We link switches and servers in neighbouring cabinets through 10-gigabit SFP+ ports. We need a 3 m active optical cable with a plug fixed to each end, replaced as a whole while the hosts run.

1. Volume is 100,000 cables a year. Factory cost is to stay under 18 US dollars each.
2. Plugs fit SFF-8432 cages, 14 x 8.95 mm inside and 14.25 mm apart. The inserted body is 13.55 ± 0.25 by 8.55 ± 0.15 mm, 47.5 mm from stop to nose, and open underneath for the last 10.4 mm.
3. The cage's 5 mm wide spring tongue catches a post under the body, 2.65 wide, 2.6 long and 0.65 mm high, with its catch face 45 mm from the nose. A latched plug must hold 90 N, also when the cable is pulled.
4. The host's socket (SFF-8431) takes a card edge 9.2 mm wide and 1.0 ± 0.1 mm thick, with 20 contacts at 0.8 mm. It ends 3.2 mm inside the nose, with its lower face 2.25 mm above the body's underside.
5. Data runs at 10.3125 Gb/s each way. Each end may draw 1 W at 3.14 to 3.46 V, with its case at 0 to 70 °C.
6. A host with every port filled must still pass its Class A radio emission test.
7. Inserting takes at most 18 N, withdrawing 12.5 N and releasing the latch 30 N. The release returns by itself. Expect 50 matings, without tools.
8. Cables crowd the ports, so the hand must find its grip at least 40 mm out from the host's face.
9. The cabinet door closes 80 mm from that face. The cable, at most 3.5 mm thick, has to turn aside within that space at a bend radius of 30 mm.
10. The whole cable weighs at most 100 g, as many hang from one host.
11. It arrives coiled, with ties that open by hand and can be used again.

The designer's answer:

**What the port leaves free**

The port fixes the body's outside, the latch post and the card edge. I can choose the inside, the joint between the shells, and everything behind the host's face. Three loads matter: 90 N through the cable into the post, up to 30 N on the release, and 1 W of heat.

Walls of about 0.8 mm at the sides leave a room 11.9 mm wide. The card's top lies at 3.25 mm and the roof's inner face at 7.7 mm, so the optics have 4.45 mm of height.

**Turning the light in 4.45 mm**

Packaged lasers and receivers in 5.6 mm cans would just fit side by side, taking 11.2 of the 11.9 mm. Each needs its own package, alignment and flexible circuit, which works against 18 dollars. I put bare dies on the board: an 850 nm laser that shines upward, a photodiode and its amplifier.

A fibre cannot simply stand over the laser, because a quarter turn at 30 mm radius needs 30 mm of height. One moulded PPSU block turns both beams instead. Its 45 degree face reflects totally, since the critical angle at an index of 1.64 is asin(1/1.64) = 38 degrees. One lens sits 0.4 mm above each die and another 0.6 mm from each fibre.

The block is aligned once for both directions and glued on a 0.1 mm line. A bought MT ferrule plugs into it on two guide pins, and a spring clip holds the pair together.

**A shell that closes from below**

Folded sheet would need a separate post, screw bosses and board ledges. Machining 200,000 shell pairs a year costs too much. Die casting forms all these features at once. Aluminium would be lighter, but the 100 g limit allows zinc, which casts thin walls quickly and is kind to the tools. Both shells are nickel plated.

The deep housing takes its contents from underneath. The base hooks in at its front end, swings shut and needs only two M1.6 x 5 screws at the rear, each with 3.6 mm in the housing's thread. Six small ribs on the base press the board against ledges in the housing. Two offset keys let the board fit one way up only.

The housing's side slides also form the hook notches and the studs for the latch cover. Base features lie along the pull.

**One watt out through the floor**

A silicone pad, 10 x 7 x 1 mm, is squeezed to 0.8 mm between board and base. At 3 W/mK it adds 0.0008 / (3 x 0.00007) = 3.8 K at 1 W. The heat then passes through the shell into the cage.

**A latch that fingers cannot reach**

A wire bail hinged on the head would have to be 30 mm long to bring the grip 40 mm out, and would swing into the next row of ports. A pull tab needs only a straight pull. Its oval ring lets the boot through, and its paddle begins 46.5 mm from the host's face.

The pull must push the cage's tongue down past a 0.65 mm post. A rocker would do this with a lever and a pivot pin. I use one stamped slider of 0.3 mm spring steel, with a fork that straddles the post. Over a 3 mm stroke its tips ride down 26 degree ramps in the base. The tines should then stand about 0.95 mm below the body, an estimate still to be tested.

As a cantilever 11 mm long with its tip pushed down about 1.4 mm, the blade sees at least 1.5 x 193,000 x 0.3 x 1.4 / 11² = 1,000 MPa. Full-hard 301 yields at about 965 MPa, so this stays open even for 50 matings: a harder temper must be named, or the blade made longer or thinner.

Two springs return the slider. At 0.97 N/mm, each gives 1.5 N at home and 4.4 N at full stroke. A sprung steel cover snaps over four studs on the head and keeps the slider in its groove.

**Cable pull that bypasses the fibres**

Glue on the jacket would let the load creep into the fibres. Instead, the cable's aramid yarn is crimped under a brass sleeve onto a turned brass anchor. The anchor's hexagon bears on a rib in the housing: 90 N on about 7 mm² is 13 MPa. Two cheeks stop it turning.

The housing passes the pull to the base's hooks. If the screws carry nothing, 90 N on 2 x 0.825 x 0.65 = 1.07 mm² is 84 MPa. The post's root, 4.2 mm², sees 21 MPa in shear. Die-cast zinc yields at about 210 MPa, and at about two thirds of that at 70 °C, so it carries all three.

A soft TPE boot spreads the cable's bend. It ends 40 mm from the host's face, so the 3 mm cable turns aside within 40 + 30 + 1.5 = 71.5 mm.

**Closing the gap round the cage**

The body leaves about 0.2 mm to the cage on each face. A conductive rubber gasket in so small a gap would drag and wear. I choose a collar of 0.05 mm stainless strip with 16 spring fingers. They stand 0.34 mm proud when free, and the cage presses them in by 0.12 to 0.14 mm. At an estimated 0.5 N each and a friction of 0.3, they add 16 x 0.5 x 0.3 = 2.4 N of drag.

**Processes and bought parts**

At 200,000 plugs a year, progressive dies pay for the collar, slider, cover and clip. The tab is moulded over the slider's tail, and the boot over a core pin. The anchor is turned from hexagon bar, and the sleeve is cut from tube. Dies, ferrules, screws, fibre cable and straps are bought.

**Order of assembly**

1. Solder the board, bond the dies and wires, then align and glue the lens block.
2. Mould the tabs over the sliders. Thread tab, boot, anchor and sleeve onto each cable end, and crimp.
3. Glue the fibres into the ferrules, polish, plug in and clip.
4. Lay board, anchor and boot into the upturned housing. Hook in the base with its pad, and drive the screws.
5. Test now, because the collar's fingers will cover the screws.
6. Spring on the collar, peen the base's pegs over its feet and press in its lances.
7. Lay in slider and springs, and snap on the cover.
8. Test again, label, coil and strap.

**Check against the brief**

1. Cost: not costed. Bare dies, one lens block for both directions, castings and stampings serve it.
2. Port fit: met. The body is 13.55 x 8.55 mm, 47.5 mm long and open underneath for the last 10.4 mm. The head is 14.0 mm wide, for a 14.25 mm pitch. Apart from the latch post, and the tines while the tab is pulled, only the collar's fingers stand outside the body section, and they yield.
3. Post: met in size, 2.65 x 2.6 x 0.65 mm and 45 mm from the nose. 90 N hold: to be tested. The metal parts stay below yield, but the yarn crimp is unproven.
4. Card edge: met in outline, 9.2 x 1.0 mm in the set position. The 20 contacts are to be checked in the board's layout. For a change while the hosts run, the ground contacts must reach furthest and mate first; they aren't drawn yet.
5. Data rate, power and temperature: to be tested. With a 70 °C shell, the pad alone brings the board's underside to about 74 °C. The laser's driver chip, which is not drawn, will run hotter. Bare FR4 at 0.3 W/mK would add 0.001 / (0.3 x 0.00007) = 48 K, so the board needs copper vias under the chips, which the model lacks, and the chips' temperatures must then be worked out.
6. Emissions: to be tested. The collar is open for 6.6 mm underneath, where the latch works.
7. Insertion, withdrawal, self-return and 50 matings: to be tested. I estimate 12 to 29 N for release, so high friction leaves almost no margin to 30 N; softer return springs must win some. The blade's stress is the risk for life.
8. Grip: met, from 46.5 mm out.
9. Door: met. The tab ends 66.5 mm out, or 69.5 mm when pulled, and the cable needs 71.5 mm. The boot's slots close only at about 17 mm radius, so it eases a bend but does not stop one tighter than 30 mm.
10. Mass: to be tested, estimated at 65 g.
11. Coil: met, with two hook-and-loop straps.

Nothing seals the plug against water, and a faulty end means a new cable.

design.py (build123d, millimetres) builds the pieces and their assembly, and ends with product, the parts list, where each made piece names the folder of its shop programs. Its other words: bodies: what moves as one, the first standing still; joins: how the copies of a body hold; joints: a tree, each at 0 in the pose drawn; flexible: thin and springy; stops: copies that meet at the end of a range; followers: pushed along until they touch; springs: their two ends; cables: drawn only; order: each copy with the way it comes from, and how far; show: about six seconds of the product at work; stands: false if it is held, hung or bolted down; set: formed after fitting; in_place: wound, tied or threaded where it sits; limbs: a latch, tab or flap that bends as part of its piece; yearly: how many are made in a year; spec: the ratings, loads, sizes and flows of such a product; tools: tool points with their payload.

FILE: design.py
"""10G SFP+ active optical cable, 3 m: two like plugs on a coiled fibre cable.

In a plug, x runs from the head's stop face to the nose, and z up from the body's underside.
"""
from math import copysign, cos, radians, sin, sqrt, tan

from build123d import *


# Faces that meet the cage (SFF-8432) and the host's socket (SFF-8431)
WIDTH, HEIGHT, NOSE = 13.55, 8.55, 47.5
MOUTH = NOSE - 10.4  # open underneath from here on
POST_X, POST_L, POST_W, POST_H = NOSE - 45, 2.6, 2.65, 0.65
CARD_EDGE, CARD_W, CARD_T, CARD_Z = NOSE - 3.2, 9.2, 1.0, 2.25
CARD_TOP = CARD_Z + CARD_T

# Housing and base
HEAD_L, HEAD_W, HEAD_H, HEAD_DRAFT = 10, 14, 10.4, 0.15
TAPER_L, TAPER_Z, TAPER_Y = 6, 0.8, 0.2
SEAM, HOOK_L, HOOK_Z = 2, 1.2, 1
LABEL_X, LABEL_L, LABEL_W, LABEL_R, LABEL_T = 25.6, 30, 11, 2, 0.1
DRAFT, PLAY = 1.5, 0.05
ROOM_W, WALL, ROOF, FLOOR = 11.9, 1, 0.85, 0.8
DECK_Z, DECK_END, NECK_Y = 2.9, 9.2, 5.7  # the base's thick rear part
RIB_X = -7.2  # rear face of the rib that takes the cable's pull
SCREWS, SCREW_D, SCREW_L, SCREW_SEAT = [(3.4, 4.2), (3.4, -4.2)], 1.6, 5, 1.5
SCREW_HEAD, BOSS_D, TAP_DRILL, TAP_DEPTH, DRILL_DEPTH = 3.2, 3.4, 1.25, 4.15, 4.7
LEDGES, LEDGE_Y, CRUSH = (12, 25.5, 33.5), 5.1, 0.02  # the board's seats, and how far the base's ribs bite into it
KEYS, KEY_W, KEY_L = [(21, 5.7), (17, -5.7)], 1.2, 1.6  # offset, so the board fits one way up

# EMI collar: it is sprung over both shells, and lies 0.15 under their skin
COLLAR_T, COLLAR_R, COLLAR_END, COLLAR_GAP, RECESS = 0.05, 0.3, 9.7, 6.6, 0.2
COLLAR_W, COLLAR_H = WIDTH - 2 * RECESS, HEIGHT - 2 * RECESS
FINGER_ROOT, FINGER_PEAK, FINGER_TIP, FINGER_RISE, SLIT = 5.2, 3.3, 1.3, 0.5, 0.3  # the cage presses each finger in by 0.13, with 0.5 N
LANCE_X, LANCE_L, LANCE_W, LANCE_ANGLE, LANCE_Y, LANCE_CUT = 6.6, 0.9, 1.5, 16, 3.4, 0.12
TOP_FINGERS = [(-6.2, -4.15), *[(y + SLIT / 2, y + 2 - SLIT / 2) for y in (-4, -2, 0, 2)], (4.15, 6.2)]
SIDE_FINGERS = [(y + SLIT / 2, y + 1.9 - SLIT / 2) for y in (-3.8, -1.9, 0, 1.9)]
FOOT_FINGERS = [(-6.2, -COLLAR_GAP / 2), (COLLAR_GAP / 2, 6.2)]
FINGER = [(FINGER_ROOT + 0.3, 0), (FINGER_ROOT, 0), (FINGER_PEAK, FINGER_RISE), (FINGER_TIP, 0)]
PEG_X, PEG_Y, PEG_D, PEG_HEAD, PEG_HEAD_T = 8.2, 4.5, 1, 1.4, 0.1  # the base's pegs are peened over the collar's feet

# Release: the tines' tips ride down ramps in the base; at full stroke their knees stand 0.95 below the body, and the cage's tongue is off the post
STROKE, SLIDER_T, SLIDER_R, GROOVE = 3, 0.3, 1.2, 0.4
BLADE_X, BLADE_W, FORK_X = -4.5, 1.8, 0.2  # the spring blade that carries the fork
TINE_IN, TINE_OUT, TINE_KNEE, TINE_H, TINE_LEG, TINE_TIP, RAMP = 1.4, 2.5, 5, 1.4, 60, 0.8, 26  # the cage's tongue is 5 wide
SPRING_D, SPRING_WIRE, SPRING_L, SPRING_FREE, SPRING_COILS = 1.8, 0.25, 7, 8.5, 11  # each 1.5 N at home, 4.4 N at full stroke
SPRING_X, SPRING_Y, SPRING_Z = -9, 3.6, 1.3
LUG_X, LUG_L, LUG_Y, LUG_H, TANG_L, TANG_H = SPRING_X + SPRING_L, 1.3, 3.4, 2.2, 0.9, 0.8  # the tang enters the spring
PLATE_W, WING_X, WING_Y = 8.6, -6.1, 5.45  # the plate is the springs' floor
STOP_X, HEEL_W, HEEL_H = WING_X - STROKE, 1.1, 0.4  # the wings' stop reaches down past the cover
HEEL_Y = PLATE_W / 2 + 0.1 + HEEL_W / 2
TAIL_X, TAIL_W, TAIL_SLOT, TAIL_SLOTS = -13.5, 4, (2.4, 0.6), (-10.85, -12.5)
COVER_L, COVER_H, COVER_T, COVER_IN, COVER_R = 8.5, 2.4, 0.2, 6.7, 0.8
STUDS, STUD_L, STUD_Z, STUD_H = (-8.1, -1.9), 1.3, 1.25, 0.55
WINDOW_OVER = 0.2  # room over the studs, so that a wall that is sprung aside still clicks in
WINDOW_L, WINDOW_H = STUD_L + 0.3, STUD_H + WINDOW_OVER + PLAY
WINDOW_Z = STUD_Z + STUD_H + WINDOW_OVER - WINDOW_H / 2

# Pull tab, from the head's rear face backward
TAB_L, TAB_W, TAB_T, TAB_R, TAB_HIGH = 56.5, 13, 1.2, 2.5, 9
ROOT_L, ROOT_W, ROOT_T, STEM_L, STEM_W, NECK_X, NECK_W, PADDLE_X = 1.7, 9.6, 1.6, 5.5, 5, 30.5, 9.2, 36.5
RING_X, RING_L, RING_W, RING_BAND = 19, 20, 10, 1.6
GRIP_X, GRIP_PITCH, GRIPS, GRIP_R, GRIP_W, GRIP_H = 53, 3, 5, 10, 0.6, 0.25

# Cable entry
CABLE_D, AXIS_Z = 3, 5
BOOT_L, BOOT_D, BOOT_STRAIGHT, BOOT_TIP = 30, 6, 8, 4.6
SLOT_X, SLOT_PITCH, SLOTS, SLOT_W, SLOT_WEB = 15.4, 2.6, 6, 0.8, 2
FLANGE_T, FLANGE_W, FLANGE_H, BOOT_BORE = 1.5, 9, 3.8, 3.5
ANCHOR_D, ANCHOR_NECK, ANCHOR_BORE, ANCHOR_HEX, EDGE = 4, 3, 2, 4.5, 0.15
JACKET_IN, JACKET_SEAT, JACKET_GRIP = 3.5, 3.2, 2.8  # the jacket's seat as drilled and as crimped
BARREL_L, NECK_L, HEX_L = 5, 1.2, 1.2  # the neck wedges on the rib's draft, with no end play
SLEEVE_L, SLEEVE_D, SLEEVE_BORE = 3.5, 4.3, 3.3
YARN_GROOVES, YARN_GROOVE_W, YARN_GROOVE_D = (0.7, 1.6, 2.5), 0.5, 2.7  # from the spigot's end
ANCHOR_X, ANCHOR_L = RIB_X + (WALL - NECK_L) / 2 - BARREL_L, BARREL_L + NECK_L + HEX_L + SLEEVE_L
BOOT_END = -HEAD_L - BOOT_L - RIB_X

# Board and optics
BOARD_X, BOARD_W, BOARD_STEP = 9.5, ROOM_W - 2 * PLAY, 35.9  # the housing's walls hold the card edge to 0.1 sideways
DRIVER_X, PAD_X, PAD_L, PAD_W, PAD_R = 29, 25.5, 10, 7, 0.8  # the pad lies under the driver and the dies
PAD_T, PAD_GAP = 1, 0.8  # squeezed by a fifth
LENS_X, LENS_L, LENS_W, LENS_H, BARB_Z = 17.5, 6.5, 8, 3.15, 2.8
GLUE = 0.1  # the lens block is set on this glue line to the best coupling, then cured
DIE_X, DIE_H, FIBRE_Y = 20.3, 0.2, 0.875
# Bare dies, which a die bonder sets in silver glue to 0.005: x, y, size, and from there the lands of their gold wires
DIES = {"Laser die": (DIE_X, FIBRE_Y, 0.25, [(0.55, 0)]), "Photodiode die": (DIE_X, -FIBRE_Y, 0.3, [(0.55, 0)]),
        "Amplifier die": (DIE_X + 1.65, -FIBRE_Y, 0.7, [(-0.75, 0), (0.2, -0.75), (0.75, -0.23), (0.75, 0.23), (0, 0.75), (-0.75, -0.45)])}
INDEX, LENSLET_R, LENSLET_H = 1.64, 0.3, 0.15
DIE_FOCUS, FIBRE_FOCUS = 0.4, 0.6  # 1 : 1.5, so the laser's cone fits the fibre
LENS_ROOM = DIE_H - GLUE + DIE_FOCUS + LENSLET_H
MT_L, MT_W, MT_H, MT_PIN, MT_PITCH, MT_PIN_L = 8, 6.4, 2.5, 0.7, 4.6, 2  # MT ferrule, IEC 61754-5
MT_BOOT_L, MT_BOOT_W = 1.5, 3.6
CLIP_T, CLIP_R, CLIP_W, CLIP_SLOT, CLIP_Z = 0.2, 0.8, LENS_W, MT_BOOT_W + 0.2, 7.5
CLIP_SPAN = (MT_L + LENS_L) / 2
CLIP_FORK, CLIP_TIP_R = CLIP_SPAN - 3, 0.5
CLIP_JAW = [(CLIP_SPAN + 1.05, 0), (CLIP_SPAN - 0.6, -2.6), (CLIP_SPAN + 0.3, -3.65)]  # drawn free; fitted, it presses with 9 N on the fibres' axis

COIL_R, COIL_TURNS, COIL_TILT = 67, 6.5, 3  # 3 m from nose to nose
COIL = Location((1.1, 0.5, 8), (-COIL_TILT, 0, 0))
BUNDLE_W, BUNDLE_H, BUNDLE_SPREAD = 15, 6.4, 3  # in the straps, and how much wider between them
STRAP_W, STRAP_T, STRAP_IN, STRAP_ANGLE = 12, 1.5, 16.5, 174
PLUG_X, PLUG_Y, PLUG_TURN = 55.3, -86.4, 20
PLUGS = [Location((s * PLUG_X, PLUG_Y, POST_H), (0, 0, -90 - s * PLUG_TURN)) for s in (-1, 1)]
ENDS = list(enumerate(PLUGS, 1))

SIDES = (1, -1)
UP = (Align.CENTER, Align.CENTER, Align.MIN)


def span(x0, x1, width, y=0, radius=0, mode=Mode.ADD):
    """A rectangle from x0 to x1, centred on y, in the sketch that is open."""
    shape = RectangleRounded(x1 - x0, width, radius, mode=Mode.PRIVATE) if radius else Rectangle(x1 - x0, width, mode=Mode.PRIVATE)
    add(Pos((x0 + x1) / 2, y) * shape, mode=mode)


def block(x0, x1, width, z0, z1, y=0, mode=Mode.ADD):
    """A box from x0 to x1 and z0 to z1, centred on y, in the part that is open."""
    add(Solid.make_box(x1 - x0, width, z1 - z0, Plane((x0, y - width / 2, z0))), mode=mode)


def strip(points, thickness, radius):
    """The section of a bent strip, from the corners of its middle line and its inside radius."""
    with BuildSketch(mode=Mode.PRIVATE) as section:
        with BuildLine():
            FilletPolyline(*points, radius=radius + thickness / 2)
        trace(line_width=thickness)
    return section.sketch.clean()


def room(x0, x1, width, z0, z1):
    """A cored pocket, drafted from z0 up to its rounded roof."""
    with BuildPart(mode=Mode.PRIVATE) as pocket:
        with BuildSketch(Plane.XY.offset(z0)):
            span(x0, x1, width, radius=0.6)
        extrude(amount=z1 - z0, taper=DRAFT)
        fillet(pocket.edges().group_by(Axis.Z)[-1], 0.3)
    return pocket.part


def collar_recess():
    """The band that both shells give up to the collar."""
    with BuildPart(mode=Mode.PRIVATE) as band:
        with BuildSketch(Plane.YZ), Locations((0, HEIGHT / 2)):
            Rectangle(WIDTH + 2, HEIGHT + 2)
            RectangleRounded(COLLAR_W, COLLAR_H, COLLAR_R, mode=Mode.SUBTRACT)
        extrude(amount=COLLAR_END + PLAY)
    return band.part


def collar_faces():
    """The collar's four seats (z outward), each with its fingers, its lances and the way these point."""
    return [(Plane((0, 0, HEIGHT - RECESS), (1, 0, 0), (0, 0, 1)), TOP_FINGERS, (LANCE_Y, -LANCE_Y), -1),
            *[(Plane((0, s * COLLAR_W / 2, HEIGHT / 2), (1, 0, 0), (0, s, 0)), SIDE_FINGERS, (0,), 1) for s in SIDES],
            (Plane((0, 0, RECESS), (1, 0, 0), (0, 0, -1)), FOOT_FINGERS, (), 0)]


def make_housing(tapped=True):
    with BuildPart() as housing:
        # Body, tapered nose and head
        block(0, NOSE - TAPER_L, WIDTH, 0, HEIGHT)
        for x, dy, dz in ((NOSE - TAPER_L, 0, 0), (NOSE, TAPER_Y, TAPER_Z)):
            with BuildSketch(Plane.YZ.offset(x)), Locations((0, HEIGHT / 2)):
                Rectangle(WIDTH - 2 * dy, HEIGHT - 2 * dz)
        loft(ruled=True)
        add(collar_recess(), mode=Mode.SUBTRACT)
        with BuildSketch(Plane.XZ):
            Polygon((-HEAD_L + HEAD_DRAFT, 0), (0, 0), (0, HEAD_H), (-HEAD_L, HEAD_H), align=None)
        extrude(amount=HEAD_W / 2, both=True)
        chamfer(housing.edges().group_by(Axis.Z)[-1], 0.15)
        with BuildSketch(Plane.XY.offset(HEIGHT)), Locations((LABEL_X, 0)):
            RectangleRounded(LABEL_L + 0.6, LABEL_W + 0.6, LABEL_R + 0.3)
        extrude(amount=-LABEL_T - PLAY, mode=Mode.SUBTRACT)

        # Seam, with the notch that the base hooks into
        with BuildSketch(Plane.XZ):
            span(0, MOUTH - HOOK_L, 2 * SEAM)
            span(0, MOUTH, SEAM - HOOK_Z, (SEAM + HOOK_Z) / 2)
        extrude(amount=WIDTH, both=True, mode=Mode.SUBTRACT)

        # Rooms for the base, boot flange, anchor, board and host socket
        with BuildSketch(Plane.XY.offset(DECK_Z)):
            span(-HEAD_L - 1, 0, ROOM_W)
        extrude(amount=-DECK_Z, taper=-DRAFT, mode=Mode.SUBTRACT)
        block(0, NOSE + 1, ROOM_W, 0, DECK_Z, mode=Mode.SUBTRACT)
        block(DECK_END, NOSE + 1, ROOM_W, DECK_Z, CARD_TOP, mode=Mode.SUBTRACT)
        add([room(-HEAD_L + WALL, RIB_X, ROOM_W, DECK_Z, HEAD_H - WALL),
             room(RIB_X + WALL, -WALL, ROOM_W, DECK_Z, HEAD_H - WALL),
             room(-3 * WALL, DECK_END + WALL, 2 * NECK_Y, DECK_Z, HEIGHT - ROOF - 0.2),
             room(DECK_END, MOUTH - WALL, ROOM_W, CARD_TOP, HEIGHT - ROOF)], mode=Mode.SUBTRACT)
        roof = Plane((NOSE - TAPER_L, 0, HEIGHT - ROOF), z_dir=(TAPER_Z, 0, TAPER_L))
        add(room(MOUTH, NOSE + 2, ROOM_W, CARD_TOP, HEIGHT - ROOF).split(roof, Keep.BOTTOM), mode=Mode.SUBTRACT)
        block(MOUTH - 2 * WALL, MOUTH + WALL, CARD_W - 1, CARD_TOP, CARD_TOP + 0.15, mode=Mode.SUBTRACT)  # clears the tracks

        # Screw bosses, the cheeks that keep the anchor's hexagon from turning, the board's ledges and keys
        top = HEIGHT - ROOF + 0.2
        ribs = [(DECK_Z, top, BOSS_D, BOSS_D, 1.2, [(x, copysign(abs(y) + 0.1, y)) for x, y in SCREWS]),
                (DECK_Z, HEAD_H - WALL / 2, 2 * WALL, WALL, 0.4, [(RIB_X + WALL + 0.4, s * ((ANCHOR_HEX + WALL) / 2 + 0.15)) for s in SIDES]),
                (CARD_TOP, top, 1.2, 1.2, 0.4, [(x, s * (LEDGE_Y + 0.6)) for x in LEDGES for s in SIDES]),
                (CARD_Z, top, KEY_W, KEY_L, 0.45, KEYS)]
        for z0, z1, length, width, radius, places in ribs:
            with BuildSketch(Plane.XY.offset(z0)), Locations(places):
                RectangleRounded(length, width, radius)
            extrude(amount=z1 - z0, taper=-DRAFT)

        # Saddles for the boot and the anchor
        for x, d in ((-HEAD_L - 0.5, BOOT_D), (RIB_X - 0.5, ANCHOR_NECK + 2 * PLAY)):
            with BuildSketch(Plane.YZ.offset(x)):
                with Locations((0, AXIS_Z)):
                    Circle(d / 2)
                Polygon((-d / 2 - 0.1, 0), (d / 2 + 0.1, 0), (d / 2, AXIS_Z), (-d / 2, AXIS_Z), align=None)
            extrude(amount=2 * WALL, mode=Mode.SUBTRACT)

        # Seats and studs for the latch cover, pockets for the collar's lances
        for s in SIDES:
            with BuildSketch(Plane.XZ.offset(-s * COVER_IN)):
                span(-(HEAD_L + COVER_L) / 2 - 0.1, -(HEAD_L - COVER_L) / 2 + 0.1, 2 * COVER_H + 0.2, radius=0.5)
            extrude(amount=-s, mode=Mode.SUBTRACT)
            for x in STUDS:
                with BuildSketch(Plane.YZ.offset(x)):
                    top = STUD_Z + STUD_H
                    Polygon((s * COVER_IN, STUD_Z), (s * HEAD_W / 2, top - 0.2), (s * HEAD_W / 2, top), (s * COVER_IN, top), align=None)
                extrude(amount=STUD_L / 2, both=True)
        block(-(HEAD_L + COVER_L) / 2 - 0.1, -(HEAD_L - COVER_L) / 2 + 0.1, HEAD_W, 0, COVER_R, mode=Mode.SUBTRACT)  # clears the cover's bend
        for seat, _, lances, _ in collar_faces()[:3]:
            with BuildSketch(seat), Locations([(LANCE_X, y) for y in lances]):
                Rectangle(LANCE_L + 0.2, LANCE_W + 0.3)
            extrude(amount=-0.3, mode=Mode.SUBTRACT)

        # Tapped holes
        if tapped:
            with Locations([(x, y, DECK_Z) for x, y in SCREWS]):
                Cylinder(SCREW_D / 2, TAP_DEPTH, align=UP, mode=Mode.SUBTRACT)
                Cylinder(TAP_DRILL / 2, DRILL_DEPTH, align=UP, mode=Mode.SUBTRACT)
    return housing.part


def make_base(peened=True):
    inside = ROOM_W - 2 * PLAY
    with BuildPart() as base:
        # Tray; its two hooks wedge on the housing's lips as it swings shut
        lip, tip = MOUTH - HOOK_L, MOUTH - 2 * PLAY
        with BuildSketch(Plane.XZ):
            Polygon((2 * PLAY, 0), (lip - 3 * PLAY, 0), (lip - 3 * PLAY, HOOK_Z), (tip - 0.4, HOOK_Z), (tip, HOOK_Z + 0.15),
                    (tip, SEAM - 0.2), (lip, SEAM), (2 * PLAY, SEAM), align=None)
        extrude(amount=WIDTH / 2, both=True)
        block(0, MOUTH, inside, 0, CARD_Z - 2 * PLAY)
        block(-HEAD_L + HEAD_DRAFT, DECK_END - 0.2, inside, 0, DECK_Z)
        add(collar_recess(), mode=Mode.SUBTRACT)
        block(0, COLLAR_END + PLAY, COLLAR_GAP - 0.2, 0, FLOOR)
        with BuildSketch(Plane.XY.offset(FLOOR)):
            span(DECK_END + WALL, MOUTH - WALL, 2 * LEDGE_Y, radius=0.8)
        extrude(amount=CARD_Z, taper=-DRAFT, mode=Mode.SUBTRACT)
        block(MOUTH - 2 * WALL, MOUTH, CARD_W - 1, CARD_Z - 0.3, CARD_Z, mode=Mode.SUBTRACT)  # clears the tracks

        # Crush ribs that clamp the board against the housing's ledges
        with BuildSketch(Plane.XY.offset(SEAM)), Locations([(x, s * (LEDGE_Y + 0.4)) for x in LEDGES for s in SIDES]):
            Circle(0.3)
        extrude(amount=CARD_Z + CRUSH - SEAM)

        # Nest of the thermal pad, saddles of boot and anchor
        with BuildSketch(Plane.XY.offset(FLOOR)), Locations((PAD_X, 0)):
            RectangleRounded(PAD_L + 1.8, PAD_W + 1.8, 1.5)
        extrude(amount=1, taper=5)
        with BuildSketch(Plane.XY.offset(CARD_Z - PAD_GAP)), Locations((PAD_X, 0)):
            RectangleRounded(PAD_L + 0.4, PAD_W + 0.4, 0.8)
        extrude(amount=PAD_GAP, mode=Mode.SUBTRACT)
        with BuildSketch(Plane.YZ.offset(-HEAD_L)), Locations((0, AXIS_Z)):
            Circle(BOOT_D / 2)
        extrude(amount=HEAD_L + RIB_X, mode=Mode.SUBTRACT)
        block(RIB_X + 0.1, RIB_X + WALL - 0.1, ANCHOR_NECK - 0.3, DECK_Z, AXIS_Z - ANCHOR_NECK / 2 - PLAY)
        block(RIB_X + WALL - 0.1, RIB_X + WALL + HEX_L + 0.4, ANCHOR_NECK - 0.3, DECK_Z - 0.7, DECK_Z, mode=Mode.SUBTRACT)

        # Slider groove with its stops, ramps and spring pockets
        with BuildSketch():
            span(-HEAD_L, TINE_KNEE, 2 * TINE_OUT + 0.2)
            span(-HEAD_L, STOP_X, PLATE_W + 0.2)
            span(STOP_X, LUG_X + LUG_L, 2 * WING_Y + 0.2)
            span(POST_X, TINE_KNEE + 1, POST_W, mode=Mode.SUBTRACT)
        extrude(amount=GROOVE, mode=Mode.SUBTRACT)
        crest, high = TINE[-1][0], TINE[-1][1] + GROOVE / 2 + (SLIDER_T / 2 + 0.01) / cos(radians(RAMP))
        foot = crest - (high - GROOVE) / tan(radians(RAMP))
        for s in SIDES:
            with BuildSketch(Plane.XZ.offset(s * POST_W / 2)):
                Polygon((foot, 0), (crest + 0.5, 0), (crest + 0.5, high), (crest, high), (foot, GROOVE), align=None)
            extrude(amount=s * (TINE_OUT + 0.1 - POST_W / 2), mode=Mode.SUBTRACT)
            block(SPRING_X, LUG_X + LUG_L, SPRING_D + 0.2, 0, SPRING_Z + SPRING_D / 2 + 0.1, s * SPRING_Y, Mode.SUBTRACT)
            block(-HEAD_L + HEAD_DRAFT, STOP_X, HEEL_W, -HEEL_H, 0, s * HEEL_Y)

        # Latch post (SFF-8432): a triangle with a lead-in ramp and a square catch face
        with BuildSketch():
            Polygon((POST_X, -POST_W / 2), (POST_X + POST_L, -0.3), (POST_X + POST_L, 0.3), (POST_X, POST_W / 2), align=None)
        post = extrude(amount=POST_H, dir=(0, 0, -1), mode=Mode.PRIVATE)
        add(post.split(Plane((POST_X + POST_L, 0, -0.05), z_dir=(-sin(radians(25)), 0, cos(radians(25))))))

        # Pegs for the collar's feet, and screw holes
        with Locations(Plane.XY.offset(RECESS).reverse()), Locations([(PEG_X, s * PEG_Y) for s in SIDES]):
            Cylinder(PEG_D / 2, COLLAR_T, align=UP)
            with Locations((0, 0, COLLAR_T)):
                d = PEG_HEAD if peened else PEG_D
                Cylinder(d / 2, PEG_HEAD_T * (PEG_HEAD / d) ** 2, align=UP)
        with Locations(Plane.XY.reverse()), Locations([(x, -y) for x, y in SCREWS]):
            CounterBoreHole(SCREW_D / 2 + 0.1, SCREW_HEAD / 2 + 0.1, SCREW_SEAT, DECK_Z)
    return base.part

def make_collar(lance_angle=LANCE_ANGLE):
    """Sprung on from above, so that its feet catch the base's pegs; its lances are then pressed in."""
    with BuildPart() as collar:
        with BuildSketch(Plane.YZ.offset(FINGER[0][0])):
            with Locations((0, HEIGHT / 2)):
                RectangleRounded(COLLAR_W + 2 * COLLAR_T, COLLAR_H + 2 * COLLAR_T, COLLAR_R + COLLAR_T)
                RectangleRounded(COLLAR_W, COLLAR_H, COLLAR_R, mode=Mode.SUBTRACT)
            Rectangle(COLLAR_GAP, 1, mode=Mode.SUBTRACT)  # leaves the latch free
        extrude(amount=COLLAR_END - FINGER[0][0])
        with Locations([(PEG_X, s * PEG_Y, RECESS) for s in SIDES]):
            Hole(PEG_D / 2 + PLAY, 0.5)
        finger = strip(FINGER, COLLAR_T, COLLAR_R)
        for seat, fingers, lances, toward in collar_faces():
            across = lambda y: Plane(seat.from_local_coords((0, y, COLLAR_T / 2)), seat.x_dir, -seat.y_dir)
            for y0, y1 in fingers:
                extrude(across(y1) * finger, y1 - y0, dir=-seat.y_dir)
            for y in lances:
                with BuildSketch(seat), Locations((LANCE_X + toward * LANCE_CUT / 2, y)):
                    Rectangle(LANCE_L + LANCE_CUT, LANCE_W + 2 * LANCE_CUT)
                extrude(amount=COLLAR_T, mode=Mode.SUBTRACT)
                with BuildSketch(across(y)), Locations(Location((LANCE_X - toward * LANCE_L / 2, -COLLAR_T / 2), -toward * lance_angle)):
                    with Locations((toward * (LANCE_L - 0.05) / 2, COLLAR_T / 2)):
                        Rectangle(LANCE_L + 0.05, COLLAR_T)
                extrude(amount=LANCE_W / 2, both=True)
    return collar.part


CREST_X = TINE_KNEE + TINE_H / tan(radians(TINE_LEG))
TINE = [(POST_X - 0.2, 0), (TINE_KNEE, 0), (CREST_X, TINE_H), (CREST_X + TINE_TIP * cos(radians(RAMP)), TINE_H + TINE_TIP * sin(radians(RAMP)))]
LUG = [(WING_Y, 0), (LUG_Y, 0), (LUG_Y, LUG_H - GROOVE / 2)]


def slider_plate():
    """The slider's flat part: tail, plate, wings with the lugs' arms, and the blade with the root of its fork."""
    with BuildSketch(mode=Mode.PRIVATE) as plate:
        span(TAIL_X, -HEAD_L, TAIL_W, radius=0.6)
        span(-HEAD_L - 1.3, WING_X + 1, PLATE_W, radius=0.3)
        span(WING_X, LUG_X + LUG_L, 2 * WING_Y)
        span(LUG_X - TANG_L - 0.4, 0, 2 * (LUG_Y + SLIDER_R + SLIDER_T / 2), radius=0.15, mode=Mode.SUBTRACT)
        span(BLADE_X, 0, 2 * TINE_OUT + 0.4, mode=Mode.SUBTRACT)
        half = [(BLADE_X, BLADE_W / 2), (FORK_X, BLADE_W / 2), (FORK_X + 1.2, TINE_OUT), (TINE[0][0], TINE_OUT)]
        Polygon(*[(x, -y) for x, y in half], *half[::-1], align=None)
        fillet(plate.vertices().filter_by(lambda v: abs(v.X - BLADE_X) < 0.01), 0.3)
        with Locations([(x, 0) for x in TAIL_SLOTS]):
            SlotOverall(*TAIL_SLOT, rotation=90, mode=Mode.SUBTRACT)  # the tab's plastic fills these
    return plate.sketch


def make_slider():
    with BuildPart() as slider:
        extrude(Pos(0, 0, GROOVE / 2) * slider_plate(), SLIDER_T / 2, both=True)
        for s in SIDES:
            with BuildSketch(Plane.XZ.offset(s * (TINE_IN + TINE_OUT) / 2)), Locations((0, GROOVE / 2)):
                add(strip(TINE, SLIDER_T, SLIDER_R))
            extrude(amount=(TINE_OUT - TINE_IN) / 2, both=True)
            with BuildSketch(Plane.YZ.offset(LUG_X)) as lug, Locations((0, GROOVE / 2)):
                add(strip([(s * y, z) for y, z in LUG], SLIDER_T, SLIDER_R))
            extrude(amount=LUG_L, dir=(1, 0, 0))
            with BuildSketch(Plane.YZ.offset(LUG_X)):
                add(lug.sketch_local)
                span(-WING_Y, WING_Y, TANG_H, SPRING_Z, mode=Mode.INTERSECT)
            extrude(amount=TANG_L, dir=(-1, 0, 0))
    return slider.part


COVER = [(y * (COVER_IN + COVER_T / 2), z) for y, z in ((-1, COVER_H), (-1, -COVER_T / 2), (1, -COVER_T / 2), (1, COVER_H))]
COVER_NOTCHES = [(FORK_X - STROKE, 1, 2 * TINE_OUT + 0.4, 0), (BLADE_X - STROKE, 1, BLADE_W + 0.4, 0),
                 *[(-HEAD_L - 1, STOP_X + 0.2, HEEL_W + 0.4, s * HEEL_Y) for s in SIDES]]  # for fork, blade and heels


def make_latch_cover():
    with BuildPart() as cover:
        with BuildSketch(Plane.YZ.offset(-HEAD_L / 2)):
            add(strip(COVER, COVER_T, COVER_R))
        extrude(amount=COVER_L / 2, both=True)
        fillet(cover.edges().filter_by(Axis.Y).group_by(Axis.Z)[-1], 0.4)
        with BuildSketch(Plane.XZ), Locations([(x, WINDOW_Z) for x in STUDS]):
            RectangleRounded(WINDOW_L, WINDOW_H, 0.1)
        extrude(amount=HEAD_W, both=True, mode=Mode.SUBTRACT)
        with BuildSketch():
            for notch in COVER_NOTCHES:
                span(*notch, radius=0.2)
        extrude(amount=-1, mode=Mode.SUBTRACT)
    return cover.part


def tab_face(low, high):
    """A face of the tab, seen from the side: it leaves under the boot and rises over its tip."""
    start, end = Vector(-STEM_L, low), Vector(-NECK_X - 1, high)
    return [Edge.make_line((5, low), start), Edge.make_bezier(start, start - (6, 0), end + (11, 0), end), Edge.make_line(end, (-TAB_L - 15, high))]


def tab_sheet(low, high, width):
    """All that lies under such a face."""
    with BuildPart(mode=Mode.PRIVATE) as under:
        with BuildSketch(Plane.XZ):
            with BuildLine():
                add(tab_face(low, high))
                Polyline((-TAB_L - 15, high), (-TAB_L - 15, -10), (5, -10), (5, low))
            make_face()
        extrude(amount=width / 2, both=True)
    return under.part


def make_pull_tab(pocket=True):
    """A limp strap; it is moulded in the S-bend in which it lies over the boot instead of flat"""
    low = (GROOVE - ROOT_T) / 2
    with BuildPart() as tab:
        with BuildSketch(Plane.XY.offset(-1)) as plan:
            with Locations((-RING_X, 0)):
                Ellipse(RING_L / 2 + 2 * RING_BAND, RING_W / 2 + RING_BAND)
            span(-RING_X, -1, STEM_W)
            half = [(-RING_X - 5, NECK_W / 2), (-NECK_X - 1, NECK_W / 2), (-PADDLE_X, TAB_W / 2), (-TAB_L, TAB_W / 2)]
            Polygon(*half, *[(x, -y) for x, y in half[::-1]], align=None)
            fillet(plan.vertices().filter_by_position(Axis.X, -PADDLE_X - 1, -2).filter_by(lambda v: abs(v.Y) > 1), 4)
            fillet(plan.vertices().group_by(Axis.X)[0], TAB_R)
            span(-ROOT_L, 0, ROOT_W, radius=0.3)
            fillet(plan.vertices().filter_by(lambda v: abs(v.X + ROOT_L) + abs(abs(v.Y) - STEM_W / 2) < 0.01), 0.8)
            with Locations((-RING_X, 0)):
                Ellipse(RING_L / 2, RING_W / 2, mode=Mode.SUBTRACT)
        extrude(amount=TAB_HIGH + 4)
        add(tab_sheet(low + ROOT_T, TAB_HIGH + TAB_T / 2, 2 * TAB_W), mode=Mode.INTERSECT)
        add(tab_sheet(low, TAB_HIGH - TAB_T / 2, 2 * TAB_W), mode=Mode.SUBTRACT)
        with BuildSketch(Plane.XY.offset(TAB_HIGH + TAB_T / 2)):  # grip arcs
            for k in reversed(range(GRIPS)):
                with BuildSketch(mode=Mode.PRIVATE) as arc:
                    Circle(GRIP_R)
                    Circle(GRIP_R - GRIP_W, mode=Mode.SUBTRACT)
                    span(-GRIP_R - 1, 0, TAB_W - 0.6, mode=Mode.INTERSECT)
                add(Pos(GRIP_R - GRIP_X + k * GRIP_PITCH, 0) * arc.sketch)
        extrude(amount=GRIP_H)
        if pocket:  # for the slider's tail
            extrude(Pos(HEAD_L, 0, GROOVE / 2) * slider_plate(), SLIDER_T / 2, both=True, mode=Mode.SUBTRACT)
    return tab.part


def boot_bore():
    """Half the section of the bore, which runs out at both ends: stretched over the anchor, then on the jacket."""
    step, past = ANCHOR_X - RIB_X - 0.1, 15
    return [(past, 0), (past, BOOT_BORE / 2), (step, BOOT_BORE / 2), (step - 1, CABLE_D / 2 + 0.15),
            (BOOT_END, CABLE_D / 2), (BOOT_END - past, CABLE_D / 2), (BOOT_END - past, 0)]


def make_boot():
    face = -HEAD_L - RIB_X
    with BuildPart() as boot:
        with BuildSketch():
            Polygon((-0.15, 0), (-0.15, BOOT_D / 2), (face - BOOT_STRAIGHT, BOOT_D / 2), (BOOT_END, BOOT_TIP / 2), (BOOT_END, 0), align=None)
        revolve(axis=Axis.X)
        with BuildSketch(Plane.YZ.offset(-0.15)):
            RectangleRounded(FLANGE_W, FLANGE_H, 0.8)
        extrude(amount=-FLANGE_T)
        with BuildSketch():
            Polygon(*boot_bore(), align=None)
        revolve(axis=Axis.X, mode=Mode.SUBTRACT)
        for k in range(SLOTS):  # pairs of slots, each a quarter turn from the last
            with Locations(Location((face - SLOT_X - k * SLOT_PITCH, 0, 0), (90 * k, 0, 0))):
                with Locations([(0, 0, s * (SLOT_WEB + BOOT_D) / 2) for s in SIDES]):
                    Box(SLOT_W, BOOT_D, BOOT_D, mode=Mode.SUBTRACT)
    return boot.part


def crimped(outer, bore, to):
    """The outside of a tube once its bore is squeezed down."""
    return sqrt(outer ** 2 - bore ** 2 + to ** 2)


def make_anchor(seat=JACKET_GRIP):  # its barrel is crimped on the jacket, and its neck sits in the housing's rib
    with BuildPart() as anchor:
        Cylinder(ANCHOR_NECK / 2, ANCHOR_L, align=UP)
        Cylinder(crimped(ANCHOR_D, JACKET_SEAT, seat) / 2, JACKET_IN, align=UP)
        with Locations((0, 0, JACKET_IN)):
            Cylinder(ANCHOR_D / 2, BARREL_L - JACKET_IN, align=UP)
        with BuildSketch(Plane.XY.offset(BARREL_L + NECK_L)):
            RegularPolygon(ANCHOR_HEX / 2, 6, major_radius=False)
        extrude(amount=HEX_L)
        with BuildSketch(Plane.XZ), Locations([(YARN_GROOVE_D / 2 + 0.5, ANCHOR_L - z) for z in YARN_GROOVES]):
            Rectangle(1, YARN_GROOVE_W)
        revolve(axis=Axis.Z, mode=Mode.SUBTRACT)
        Hole(ANCHOR_BORE / 2)
        with Locations(Plane.XY.reverse()):
            Hole(seat / 2, JACKET_IN)
        with Locations((0, 0, JACKET_IN)):
            Cone(seat / 2, 0, seat / 2 / tan(radians(59)), align=UP, mode=Mode.SUBTRACT)
        ends = anchor.edges().group_by(Axis.Z)
        chamfer(ends[0] + ends[-1], EDGE)
    return anchor.part


def make_sleeve(bore=ANCHOR_NECK):  # it crimps the cable's yarn, folded back and not drawn, into the anchor's grooves
    with BuildPart() as sleeve:
        Cylinder(crimped(SLEEVE_D, SLEEVE_BORE, bore) / 2, SLEEVE_L, align=UP)
        Hole(bore / 2)
    return sleeve.part


def board_outline():
    with BuildSketch(mode=Mode.PRIVATE) as outline:
        span(BOARD_X, BOARD_STEP, BOARD_W)
        span(BOARD_X, CARD_EDGE, CARD_W)  # card edge, SFF-8431
        chamfer(outline.vertices().group_by(Axis.X)[-1], 0.3)
        fillet(outline.vertices().filter_by_position(Axis.X, 0, MOUTH), 0.5)
        with Locations(KEYS):
            RectangleRounded(KEY_W + 2 * PLAY, KEY_L + 0.2, 0.5, mode=Mode.SUBTRACT)
    return outline.sketch


def make_board():
    with BuildPart() as board:
        extrude(board_outline(), CARD_T)
    return board.part


def lenslet(focus):
    """A hyperbolic lens with its apex at the origin: light from `focus` below goes on parallel."""
    radius, edge = focus * (INDEX - 1), LENSLET_R
    root = lambda r: sqrt(radius ** 2 + (INDEX ** 2 - 1) * r ** 2)
    with BuildPart(mode=Mode.PRIVATE) as bump:
        with BuildSketch(Plane.XZ):
            with BuildLine():
                face = Spline([(r, r ** 2 / (radius + root(r))) for r in (edge * k / 8 for k in range(9))], tangents=[(1, 0), (root(edge), edge)])
                Polyline(face @ 1, (edge, LENSLET_H), (0, LENSLET_H), face @ 0)
            make_face()
        revolve(axis=Axis.Z)
    return bump.part


def make_lens_block():  # origin: on the glue line, under the face that the ferrule meets
    mirror_x, axis = DIE_X - LENS_X, AXIS_Z - CARD_TOP - GLUE
    with BuildPart() as lens:
        with BuildSketch():
            span(0, LENS_L, LENS_W, radius=0.3)
        extrude(amount=LENS_H)
        for reach, width in ((0.3, LENS_W - 0.6), (0.7, MT_BOOT_W)):  # the barb that the clip snaps over, and the key in its fork
            with BuildSketch(Plane.XZ):
                Polygon((LENS_L, BARB_Z - 2.5 * reach), (LENS_L + reach, BARB_Z), (LENS_L, LENS_H), align=None)
            extrude(amount=width / 2, both=True)
        with BuildSketch():
            span(WALL + 0.3, LENS_L - 0.8, LENS_W - 2 * WALL, radius=0.4)
        extrude(amount=LENS_ROOM, taper=3, mode=Mode.SUBTRACT)
        with BuildSketch(Plane.XZ):  # the 45 degree mirror
            low, high = -0.3, LENS_H - axis
            Polygon((mirror_x - low, axis + low), (mirror_x + 1.1, axis + low), (mirror_x + 1.2, LENS_H), (mirror_x - high, LENS_H), align=None)
        extrude(amount=FIBRE_Y + 0.6, both=True, mode=Mode.SUBTRACT)
        block(0, FIBRE_FOCUS + LENSLET_H, 2 * FIBRE_Y + 1, axis - 0.55, axis + 0.55, mode=Mode.SUBTRACT)
        for s in SIDES:
            add(Pos(mirror_x, s * FIBRE_Y, LENS_ROOM - LENSLET_H) * lenslet(DIE_FOCUS))
            add(Location((FIBRE_FOCUS, s * FIBRE_Y, axis), (0, 90, 0)) * lenslet(FIBRE_FOCUS))
        with BuildSketch(Plane.YZ):  # a hole on the laser's side and a slot for the ferrule's guide pins, IEC 61754-5
            with Locations((MT_PITCH / 2, axis)):
                Circle(MT_PIN / 2 + 0.005)
            with Locations((-MT_PITCH / 2, axis)):
                SlotOverall(MT_PIN + 0.25, MT_PIN + 0.01)
        extrude(amount=MT_PIN_L + 0.2, mode=Mode.SUBTRACT)
    return lens.part


def make_ferrule():
    with BuildPart() as ferrule:
        block(-MT_L, 0, MT_W, -MT_H / 2, MT_H / 2)
        block(-MT_L, -MT_L + 2, 7, -1.5, 1.5)
        block(-MT_L - MT_BOOT_L, -MT_L, MT_BOOT_W, -0.8, 0.8)  # its boot shields the fibres, and centres the clip's fork
        block(-MT_L - MT_BOOT_L, -3, 2.6, -0.3, 0.3, mode=Mode.SUBTRACT)
        block(-5, -3, 3.4, 0, MT_H, mode=Mode.SUBTRACT)
        with BuildSketch(Plane.YZ), Locations([(s * MT_PITCH / 2, 0) for s in SIDES]):
            Circle(MT_PIN / 2)
        extrude(amount=MT_PIN_L)
        chamfer(ferrule.edges().group_by(Axis.X)[-1], 0.15)
    return ferrule.part


CLIP = [(-x, z) for x, z in CLIP_JAW[::-1]] + CLIP_JAW


def make_ferrule_clip():
    with BuildPart() as clip:
        with BuildSketch(Plane.XZ):
            add(strip(CLIP, CLIP_T, CLIP_R))
        extrude(amount=CLIP_W / 2, both=True)
        for s in SIDES:  # forked at both ends, so it fits either way round
            block(*sorted((s * CLIP_FORK, s * 2 * CLIP_SPAN)), CLIP_SLOT, -4, 1, mode=Mode.SUBTRACT)
        fillet(clip.edges().filter_by(lambda e: abs(e.length - CLIP_T) < 0.001 and e.center().Z < CLIP[0][1] + 0.01), CLIP_TIP_R)
    return clip.part


def make_flat(length, width, radius, thickness):
    with BuildPart() as flat:
        with BuildSketch():
            RectangleRounded(length, width, radius)
        extrude(amount=thickness)
    return flat.part


def make_label():
    return make_flat(LABEL_L, LABEL_W, LABEL_R, LABEL_T)


def make_thermal_pad():
    return make_flat(PAD_L, PAD_W, PAD_R, PAD_T)


def make_die(size):
    with BuildPart() as die:
        Box(size, size, DIE_H, align=UP)
    return die.part


def make_spring():
    with BuildPart() as spring:
        Cylinder(SPRING_D / 2, SPRING_L, align=UP)
        Hole(SPRING_D / 2 - SPRING_WIRE)
    return spring.part


def make_screw():
    with BuildPart() as screw:
        Cylinder(SCREW_HEAD / 2, 1.3, align=UP)
        fillet(screw.edges().group_by(Axis.Z)[-1], 0.7)
        with BuildSketch():
            Circle(SCREW_D / 2)
        extrude(amount=-SCREW_L)
        chamfer(screw.edges().group_by(Axis.Z)[0], 0.19)
        with BuildSketch(Plane.XY.offset(1.3)):
            Rectangle(1.6, 0.35)
            Rectangle(0.35, 1.6)
        extrude(amount=-0.7, mode=Mode.SUBTRACT)
    return screw.part


def make_strap():
    """Hook-and-loop tape, wound round the bundle; its end laps over on the outer side."""
    with BuildPart() as strap:
        with BuildSketch(Plane.XZ):
            SlotOverall(STRAP_IN + 4 * STRAP_T, BUNDLE_H + 4 * STRAP_T)
            span(STRAP_IN / 2 - 2, STRAP_IN, 2 * BUNDLE_H, mode=Mode.INTERSECT)
            SlotOverall(STRAP_IN + 2 * STRAP_T, BUNDLE_H + 2 * STRAP_T)
            SlotOverall(STRAP_IN, BUNDLE_H, mode=Mode.SUBTRACT)
        extrude(amount=STRAP_W / 2, both=True)
    return strap.part


def point(place, *xyz):
    return tuple((place * Pos(*xyz)).position)


def way(place, *xyz):
    return tuple((place * Pos(*xyz)).position - place.position)


def coil_point(turn):
    """The cable winds clockwise from the left strap, and once round the bundle's section over all its turns."""
    around, spread = radians(STRAP_ANGLE - 360 * turn), sin(radians(360 * turn)) ** 2
    section = SlotOverall(BUNDLE_W - CABLE_D + BUNDLE_SPREAD * spread, BUNDLE_H - CABLE_D - 0.6 * spread).wire()
    outside = section.param_at_point(section.bounding_box().max.X * Vector(1, 0))
    r, z, _ = section @ ((outside - (turn + 0.5 + sin(radians(720 * turn)) / 14) / (COIL_TURNS + 0.5)) % 1)
    return Vector(point(COIL, (COIL_R + r) * cos(around), (COIL_R + r) * sin(around), z))


def cable_run():
    steps = [k / 8 for k in range(int(8 * COIL_TURNS) + 1)]
    coil = [["frame", tuple(coil_point(t)), tuple((coil_point(t + 0.01) - coil_point(t - 0.01)).normalized())] for t in steps]
    ends = [[["frame", point(plug, x, 0, AXIS_Z), way(plug, s, 0, 0)] for x in (ANCHOR_X + JACKET_IN, -HEAD_L - BOOT_L)] for plug, s in zip(PLUGS, (-1, 1))]
    return ends[0] + coil + ends[1][::-1]


def fibre_run(plug, side):
    """A fibre's end. It lies loose in the jacket, 0.3% longer than that, slides through the anchor, and bows at R30 into the ferrule."""
    start, end = ANCHOR_X + JACKET_IN, LENS_X - MT_L - MT_BOOT_L
    path = [(start, 0.6, 0), ((start + end) / 2, (0.6 + FIBRE_Y) / 2, 0.35), (end, FIBRE_Y, 0), (LENS_X - 3, FIBRE_Y, 0)]
    return [["frame", point(plug, x, side * y, AXIS_Z + z), way(plug, 1, 0, 0)] for x, y, z in path]


def bond_wires(plug):
    """Each rises from its die's rim and comes down on its land."""
    return [[["frame", point(plug, x + dx * size / 2, y + dy * size / 2, CARD_TOP + DIE_H), [0, 0, 1]],
             ["frame", point(plug, x + dx, y + dy, CARD_TOP), [0, 0, -1]]] for x, y, size, lands in DIES.values() for dx, dy in lands]

def plug_steps(n, plug):
    """Cable end, board, tray and release are built aside; the housing is then filled from its underside."""
    put = lambda name, *xyz, travel=12: {"put": [f"{name}-{n}"], "from": way(plug, *xyz), "travel": travel}
    pair = lambda name, *xyz: {"put": [f"{name}-{2 * n - 1}", f"{name}-{2 * n}"], "from": way(plug, *xyz), "travel": 10}
    return [
        put("Housing", 0, 0, 1),
        # Tab, boot, anchor and sleeve go on the cable in that order; only then are its fibres glued into the ferrule
        {"group": f"cable end {n}", "steps": [{"put": [f"Cable anchor-{n}"]}, put("Crimp sleeve", 1, 0, 0), put("Boot", -1, 0, 0)]},
        {"group": f"engine {n}", "steps": [{"put": [f"Circuit board-{n}"]}, *[put(die, 0, 0, 1) for die in DIES], put("Lens block", 0, 0, 1),
                                           put("MT ferrule", -1, 0, 0), put("Ferrule clip", 0, 0, 1)]},
        {"put": [f"@engine {n}", f"@cable end {n}"], "from": [0, 0, -1], "travel": 12},
        {"group": f"tray {n}", "steps": [{"put": [f"Base-{n}"]}, put("Thermal pad", 0, 0, 1)]},
        {"put": [f"@tray {n}"], "turn": {"at": point(plug, MOUTH - HOOK_L, 0, HOOK_Z), "axis": way(plug, 0, -1, 0), "angle": 4},
         "path": [way(plug, -1.3, 0, -0.09), [0, 0, -10]]},
        pair("Screw", 0, 0, -1), {"put": [f"EMI collar-{n}"], "in_place": "opened"},
        {"group": f"release {n}", "steps": [{"put": [f"Latch slider-{n}"]}, {"put": [f"Pull tab-{n}"], "in_place": "poured"},
                                            pair("Return spring", -1, 0, 0)]},
        {"put": [f"@release {n}"], "path": [[0, 0, -LUG_H - HEEL_H - 0.1], way(plug, -30, 0, 0)]},
        put("Latch cover", 0, 0, -1), put("Label", 0, 0, 1)]


if __name__ == "__main__":
    housing, base, collar, slider, cover, tab = make_housing(), make_base(), make_collar(), make_slider(), make_latch_cover(), make_pull_tab()
    boot, anchor, sleeve, board, lens, ferrule = make_boot(), make_anchor(), make_sleeve(), make_board(), make_lens_block(), make_ferrule()
    clip, pad, label, spring, screw, strap = make_ferrule_clip(), make_thermal_pad(), make_label(), make_spring(), make_screw(), make_strap()
    laser, photodiode, amplifier = (Pos(x, y, CARD_TOP) * make_die(size) for x, y, size, _ in DIES.values())
    assembly = Compound(children=[
        *[p * housing for p in PLUGS],  # Housing
        *[p * base for p in PLUGS],  # Base
        *[p * Location((x, y, SCREW_SEAT), (180, 0, 0)) * screw for p in PLUGS for x, y in SCREWS],  # Screw
        *[p * collar for p in PLUGS],  # EMI collar
        *[p * slider for p in PLUGS],  # Latch slider
        *[p * cover for p in PLUGS],  # Latch cover
        *[p * Location((SPRING_X, s * SPRING_Y, SPRING_Z), (0, 90, 0)) * spring for p in PLUGS for s in SIDES],  # Return spring
        *[p * Pos(-HEAD_L, 0, 0) * tab for p in PLUGS],  # Pull tab
        *[p * Pos(RIB_X, 0, AXIS_Z) * boot for p in PLUGS],  # Boot
        *[p * Location((ANCHOR_X, 0, AXIS_Z), (0, 90, 0)) * anchor for p in PLUGS],  # Cable anchor
        *[p * Location((ANCHOR_X + ANCHOR_L - SLEEVE_L, 0, AXIS_Z), (0, 90, 0)) * sleeve for p in PLUGS],  # Crimp sleeve
        *[p * Pos(0, 0, CARD_Z) * board for p in PLUGS],  # Circuit board
        *[p * laser for p in PLUGS],  # Laser die
        *[p * photodiode for p in PLUGS],
        *[p * amplifier for p in PLUGS],  # Amplifier die
        *[p * Pos(LENS_X, 0, CARD_TOP + GLUE) * lens for p in PLUGS],  # Lens block
        *[p * Pos(LENS_X, 0, AXIS_Z) * ferrule for p in PLUGS],  # MT ferrule
        *[p * Pos(LENS_X + LENS_L - CLIP_SPAN, 0, CLIP_Z) * clip for p in PLUGS],  # Ferrule clip
        *[p * Pos(PAD_X, 0, CARD_Z - PAD_GAP) * pad for p in PLUGS],  # Thermal pad
        *[p * Pos(LABEL_X, 0, HEIGHT - LABEL_T - PLAY) * label for p in PLUGS],  # Label
        *[COIL * Rot(0, 0, a) * Pos(COIL_R, 0, 0) * strap for a in (STRAP_ANGLE, STRAP_ANGLE - 180)],  # Coil strap
    ])

product = {
    "name": "SFP+ 10G active optical cable, 3 m",
    "yearly": 100000,
    "pieces": {
        "Housing": {"folder": "housing", "material": "zinc", "finish": "nickel"},
        "Base": {"folder": "base", "material": "zinc", "finish": "nickel", "set": True},
        "Screw": {"bought": "ISO7045 M1.6x5"},
        "EMI collar": {"folder": "emi_collar", "material": "stainless spring steel 301", "finish": "stainless steel", "flexible": True, "set": True},
        "Latch slider": {"folder": "latch_slider", "material": "stainless spring steel 301", "finish": "stainless steel"},
        "Latch cover": {"folder": "latch_cover", "material": "stainless spring steel 301", "finish": "stainless steel", "flexible": True},
        "Return spring": {"folder": "return_spring", "material": "spring steel", "finish": "steel"},
        "Pull tab": {"folder": "pull_tab", "material": "TPU", "finish": "black plastic", "flexible": True},  # Shore 60 D
        "Boot": {"folder": "boot", "material": "TPE", "finish": "black rubber"},
        "Cable anchor": {"folder": "cable_anchor", "material": "brass C260", "finish": "brass", "set": True},
        "Crimp sleeve": {"folder": "crimp_sleeve", "material": "brass C260", "finish": "brass", "set": True},
        "Circuit board": {"folder": "circuit_board", "material": "FR4", "finish": "green plastic"},
        "Laser die": {"bought": "VCSEL die, 850 nm, 10 Gb/s, 7 mA", "material": "gallium arsenide", "finish": "gold", "grams": 0.0001},
        "Photodiode die": {"bought": "PIN photodiode die, 850 nm, 10 Gb/s, aperture 0.07", "material": "gallium arsenide", "finish": "gold", "grams": 0.0001},
        "Amplifier die": {"bought": "transimpedance amplifier die, 10 Gb/s, 3.3 V 0.1 W", "material": "silicon", "finish": "grey plastic", "grams": 0.0002},
        "Lens block": {"folder": "lens_block", "material": "PPSU", "finish": "clear"},
        "MT ferrule": {"bought": "MT ferrule with guide pins and boot, 12 fibres, multimode", "material": "PPS-GF40", "finish": "dark grey plastic", "grams": 0.2},
        "Ferrule clip": {"folder": "ferrule_clip", "material": "stainless spring steel 301", "finish": "stainless steel", "flexible": True},
        "Thermal pad": {"folder": "thermal_pad", "material": "silicone", "finish": "#7fb2e5 plastic"},  # ceramic-filled, 3 W/mK
        "Label": {"folder": "label", "material": "PET", "finish": "white plastic"},
        "Coil strap": {"bought": "hook-and-loop strap 12 x 60", "material": "nylon webbing", "finish": "black fabric", "flexible": True, "grams": 0.6},  # held by the coil it wraps
    },
    "bodies": {"frame": ["Housing-1", "Housing-2"], **{f"slider {n}": [f"Latch slider-{n}", f"Pull tab-{n}"] for n, p in ENDS}},
    "joins": [[f"{a}-{n}", f"{b}-{n}", how] for n, p in ENDS for a, b, how in (
        ("Pull tab", "Latch slider", "overmould"), ("EMI collar", "Housing", "stake"), ("Base", "EMI collar", "stake"), ("Latch cover", "Housing", "snap"),
        ("Crimp sleeve", "Cable anchor", "crimp"), ("Lens block", "Circuit board", "glue"), ("Ferrule clip", "Lens block", "snap"),
        ("Label", "Housing", "glue"), *[(die, "Circuit board", "glue") for die in DIES])],
    "joints": [{"name": f"release {n}", "type": "slide", "on": "frame", "moves": f"slider {n}", "at": point(p, WING_X, 0, GROOVE / 2),
                "axis": way(p, -1, 0, 0), "range": [0, STROKE]} for n, p in ENDS],
    "stops": [{"joint": f"release {n}", "at": at, "between": [f"Latch slider-{n}", f"Base-{n}"]} for n, p in ENDS for at in (0, STROKE)],
    "limbs": [{"name": f"tines {n}", "of": f"Latch slider-{n}", "box": [[BLADE_X, -TINE_OUT - 0.1, -0.5], [CREST_X + 1, TINE_OUT + 0.1, DECK_Z]],
               "at": point(p, BLADE_X, 0, GROOVE / 2), "axis": way(p, 0, 1, 0), "range": [0, 7.6]} for n, p in ENDS],
    "followers": [{"joint": f"tines {n}", "between": [f"tines {n}", f"Base-{n}"], "toward": -1} for n, p in ENDS],
    "springs": [{"copy": f"Return spring-{2 * n - 1 + k}", "from": ["frame", point(p, SPRING_X, s * SPRING_Y, SPRING_Z)],
                 "to": [f"slider {n}", point(p, LUG_X, s * SPRING_Y, SPRING_Z)]} for n, p in ENDS for k, s in enumerate(SIDES)],
    # Two of the cable's fibres are used; only their ends are drawn
    "cables": [{"d": CABLE_D, "finish": "#3fd6c8 plastic", "through": cable_run()},
               *[{"d": 0.25, "finish": "orange plastic", "through": fibre_run(p, s)} for p in PLUGS for s in SIDES],
               *[{"d": 0.025, "finish": "gold", "through": wire} for p in PLUGS for wire in bond_wires(p)]],
    "order": [*plug_steps(*ENDS[0]), *plug_steps(*ENDS[1]), *[{"put": [f"Coil strap-{n}"], "in_place": "wound"} for n in (1, 2)]],
    "show": [{"move": {f"release {n}": to}, "seconds": 1.5} for n, p in ENDS for to in (STROKE, 0)],
    "stands": False,
    "spec": {"mates": [["Housing-1", "SFP module"]], "volts": 3.3, "watts": 1, "celsius": [0, 70],  # for each plug; 1 W is its limit
             "work": [{"drive": "release 1", "by": "finger", "out": "tines 1", "travel": 6.5, "newtons": 27}],  # 3 N on the cage's tongue, for 1 mm
             "loads": [{"on": "Base-1", "newtons": 90, "way": way(PLUGS[0], 1, 0, 0), "at": point(PLUGS[0], POST_X, 0, -POST_H / 2)},
                       {"on": "Cable anchor-1", "newtons": 90, "way": way(PLUGS[0], -1, 0, 0)}, {"joint": "release 1", "newtons": 30}],
             "swap": {"pull": way(PLUGS[0], -1, 0, 0), "grip": "Pull tab-1", "release": "release 1", "tools": False}},
}
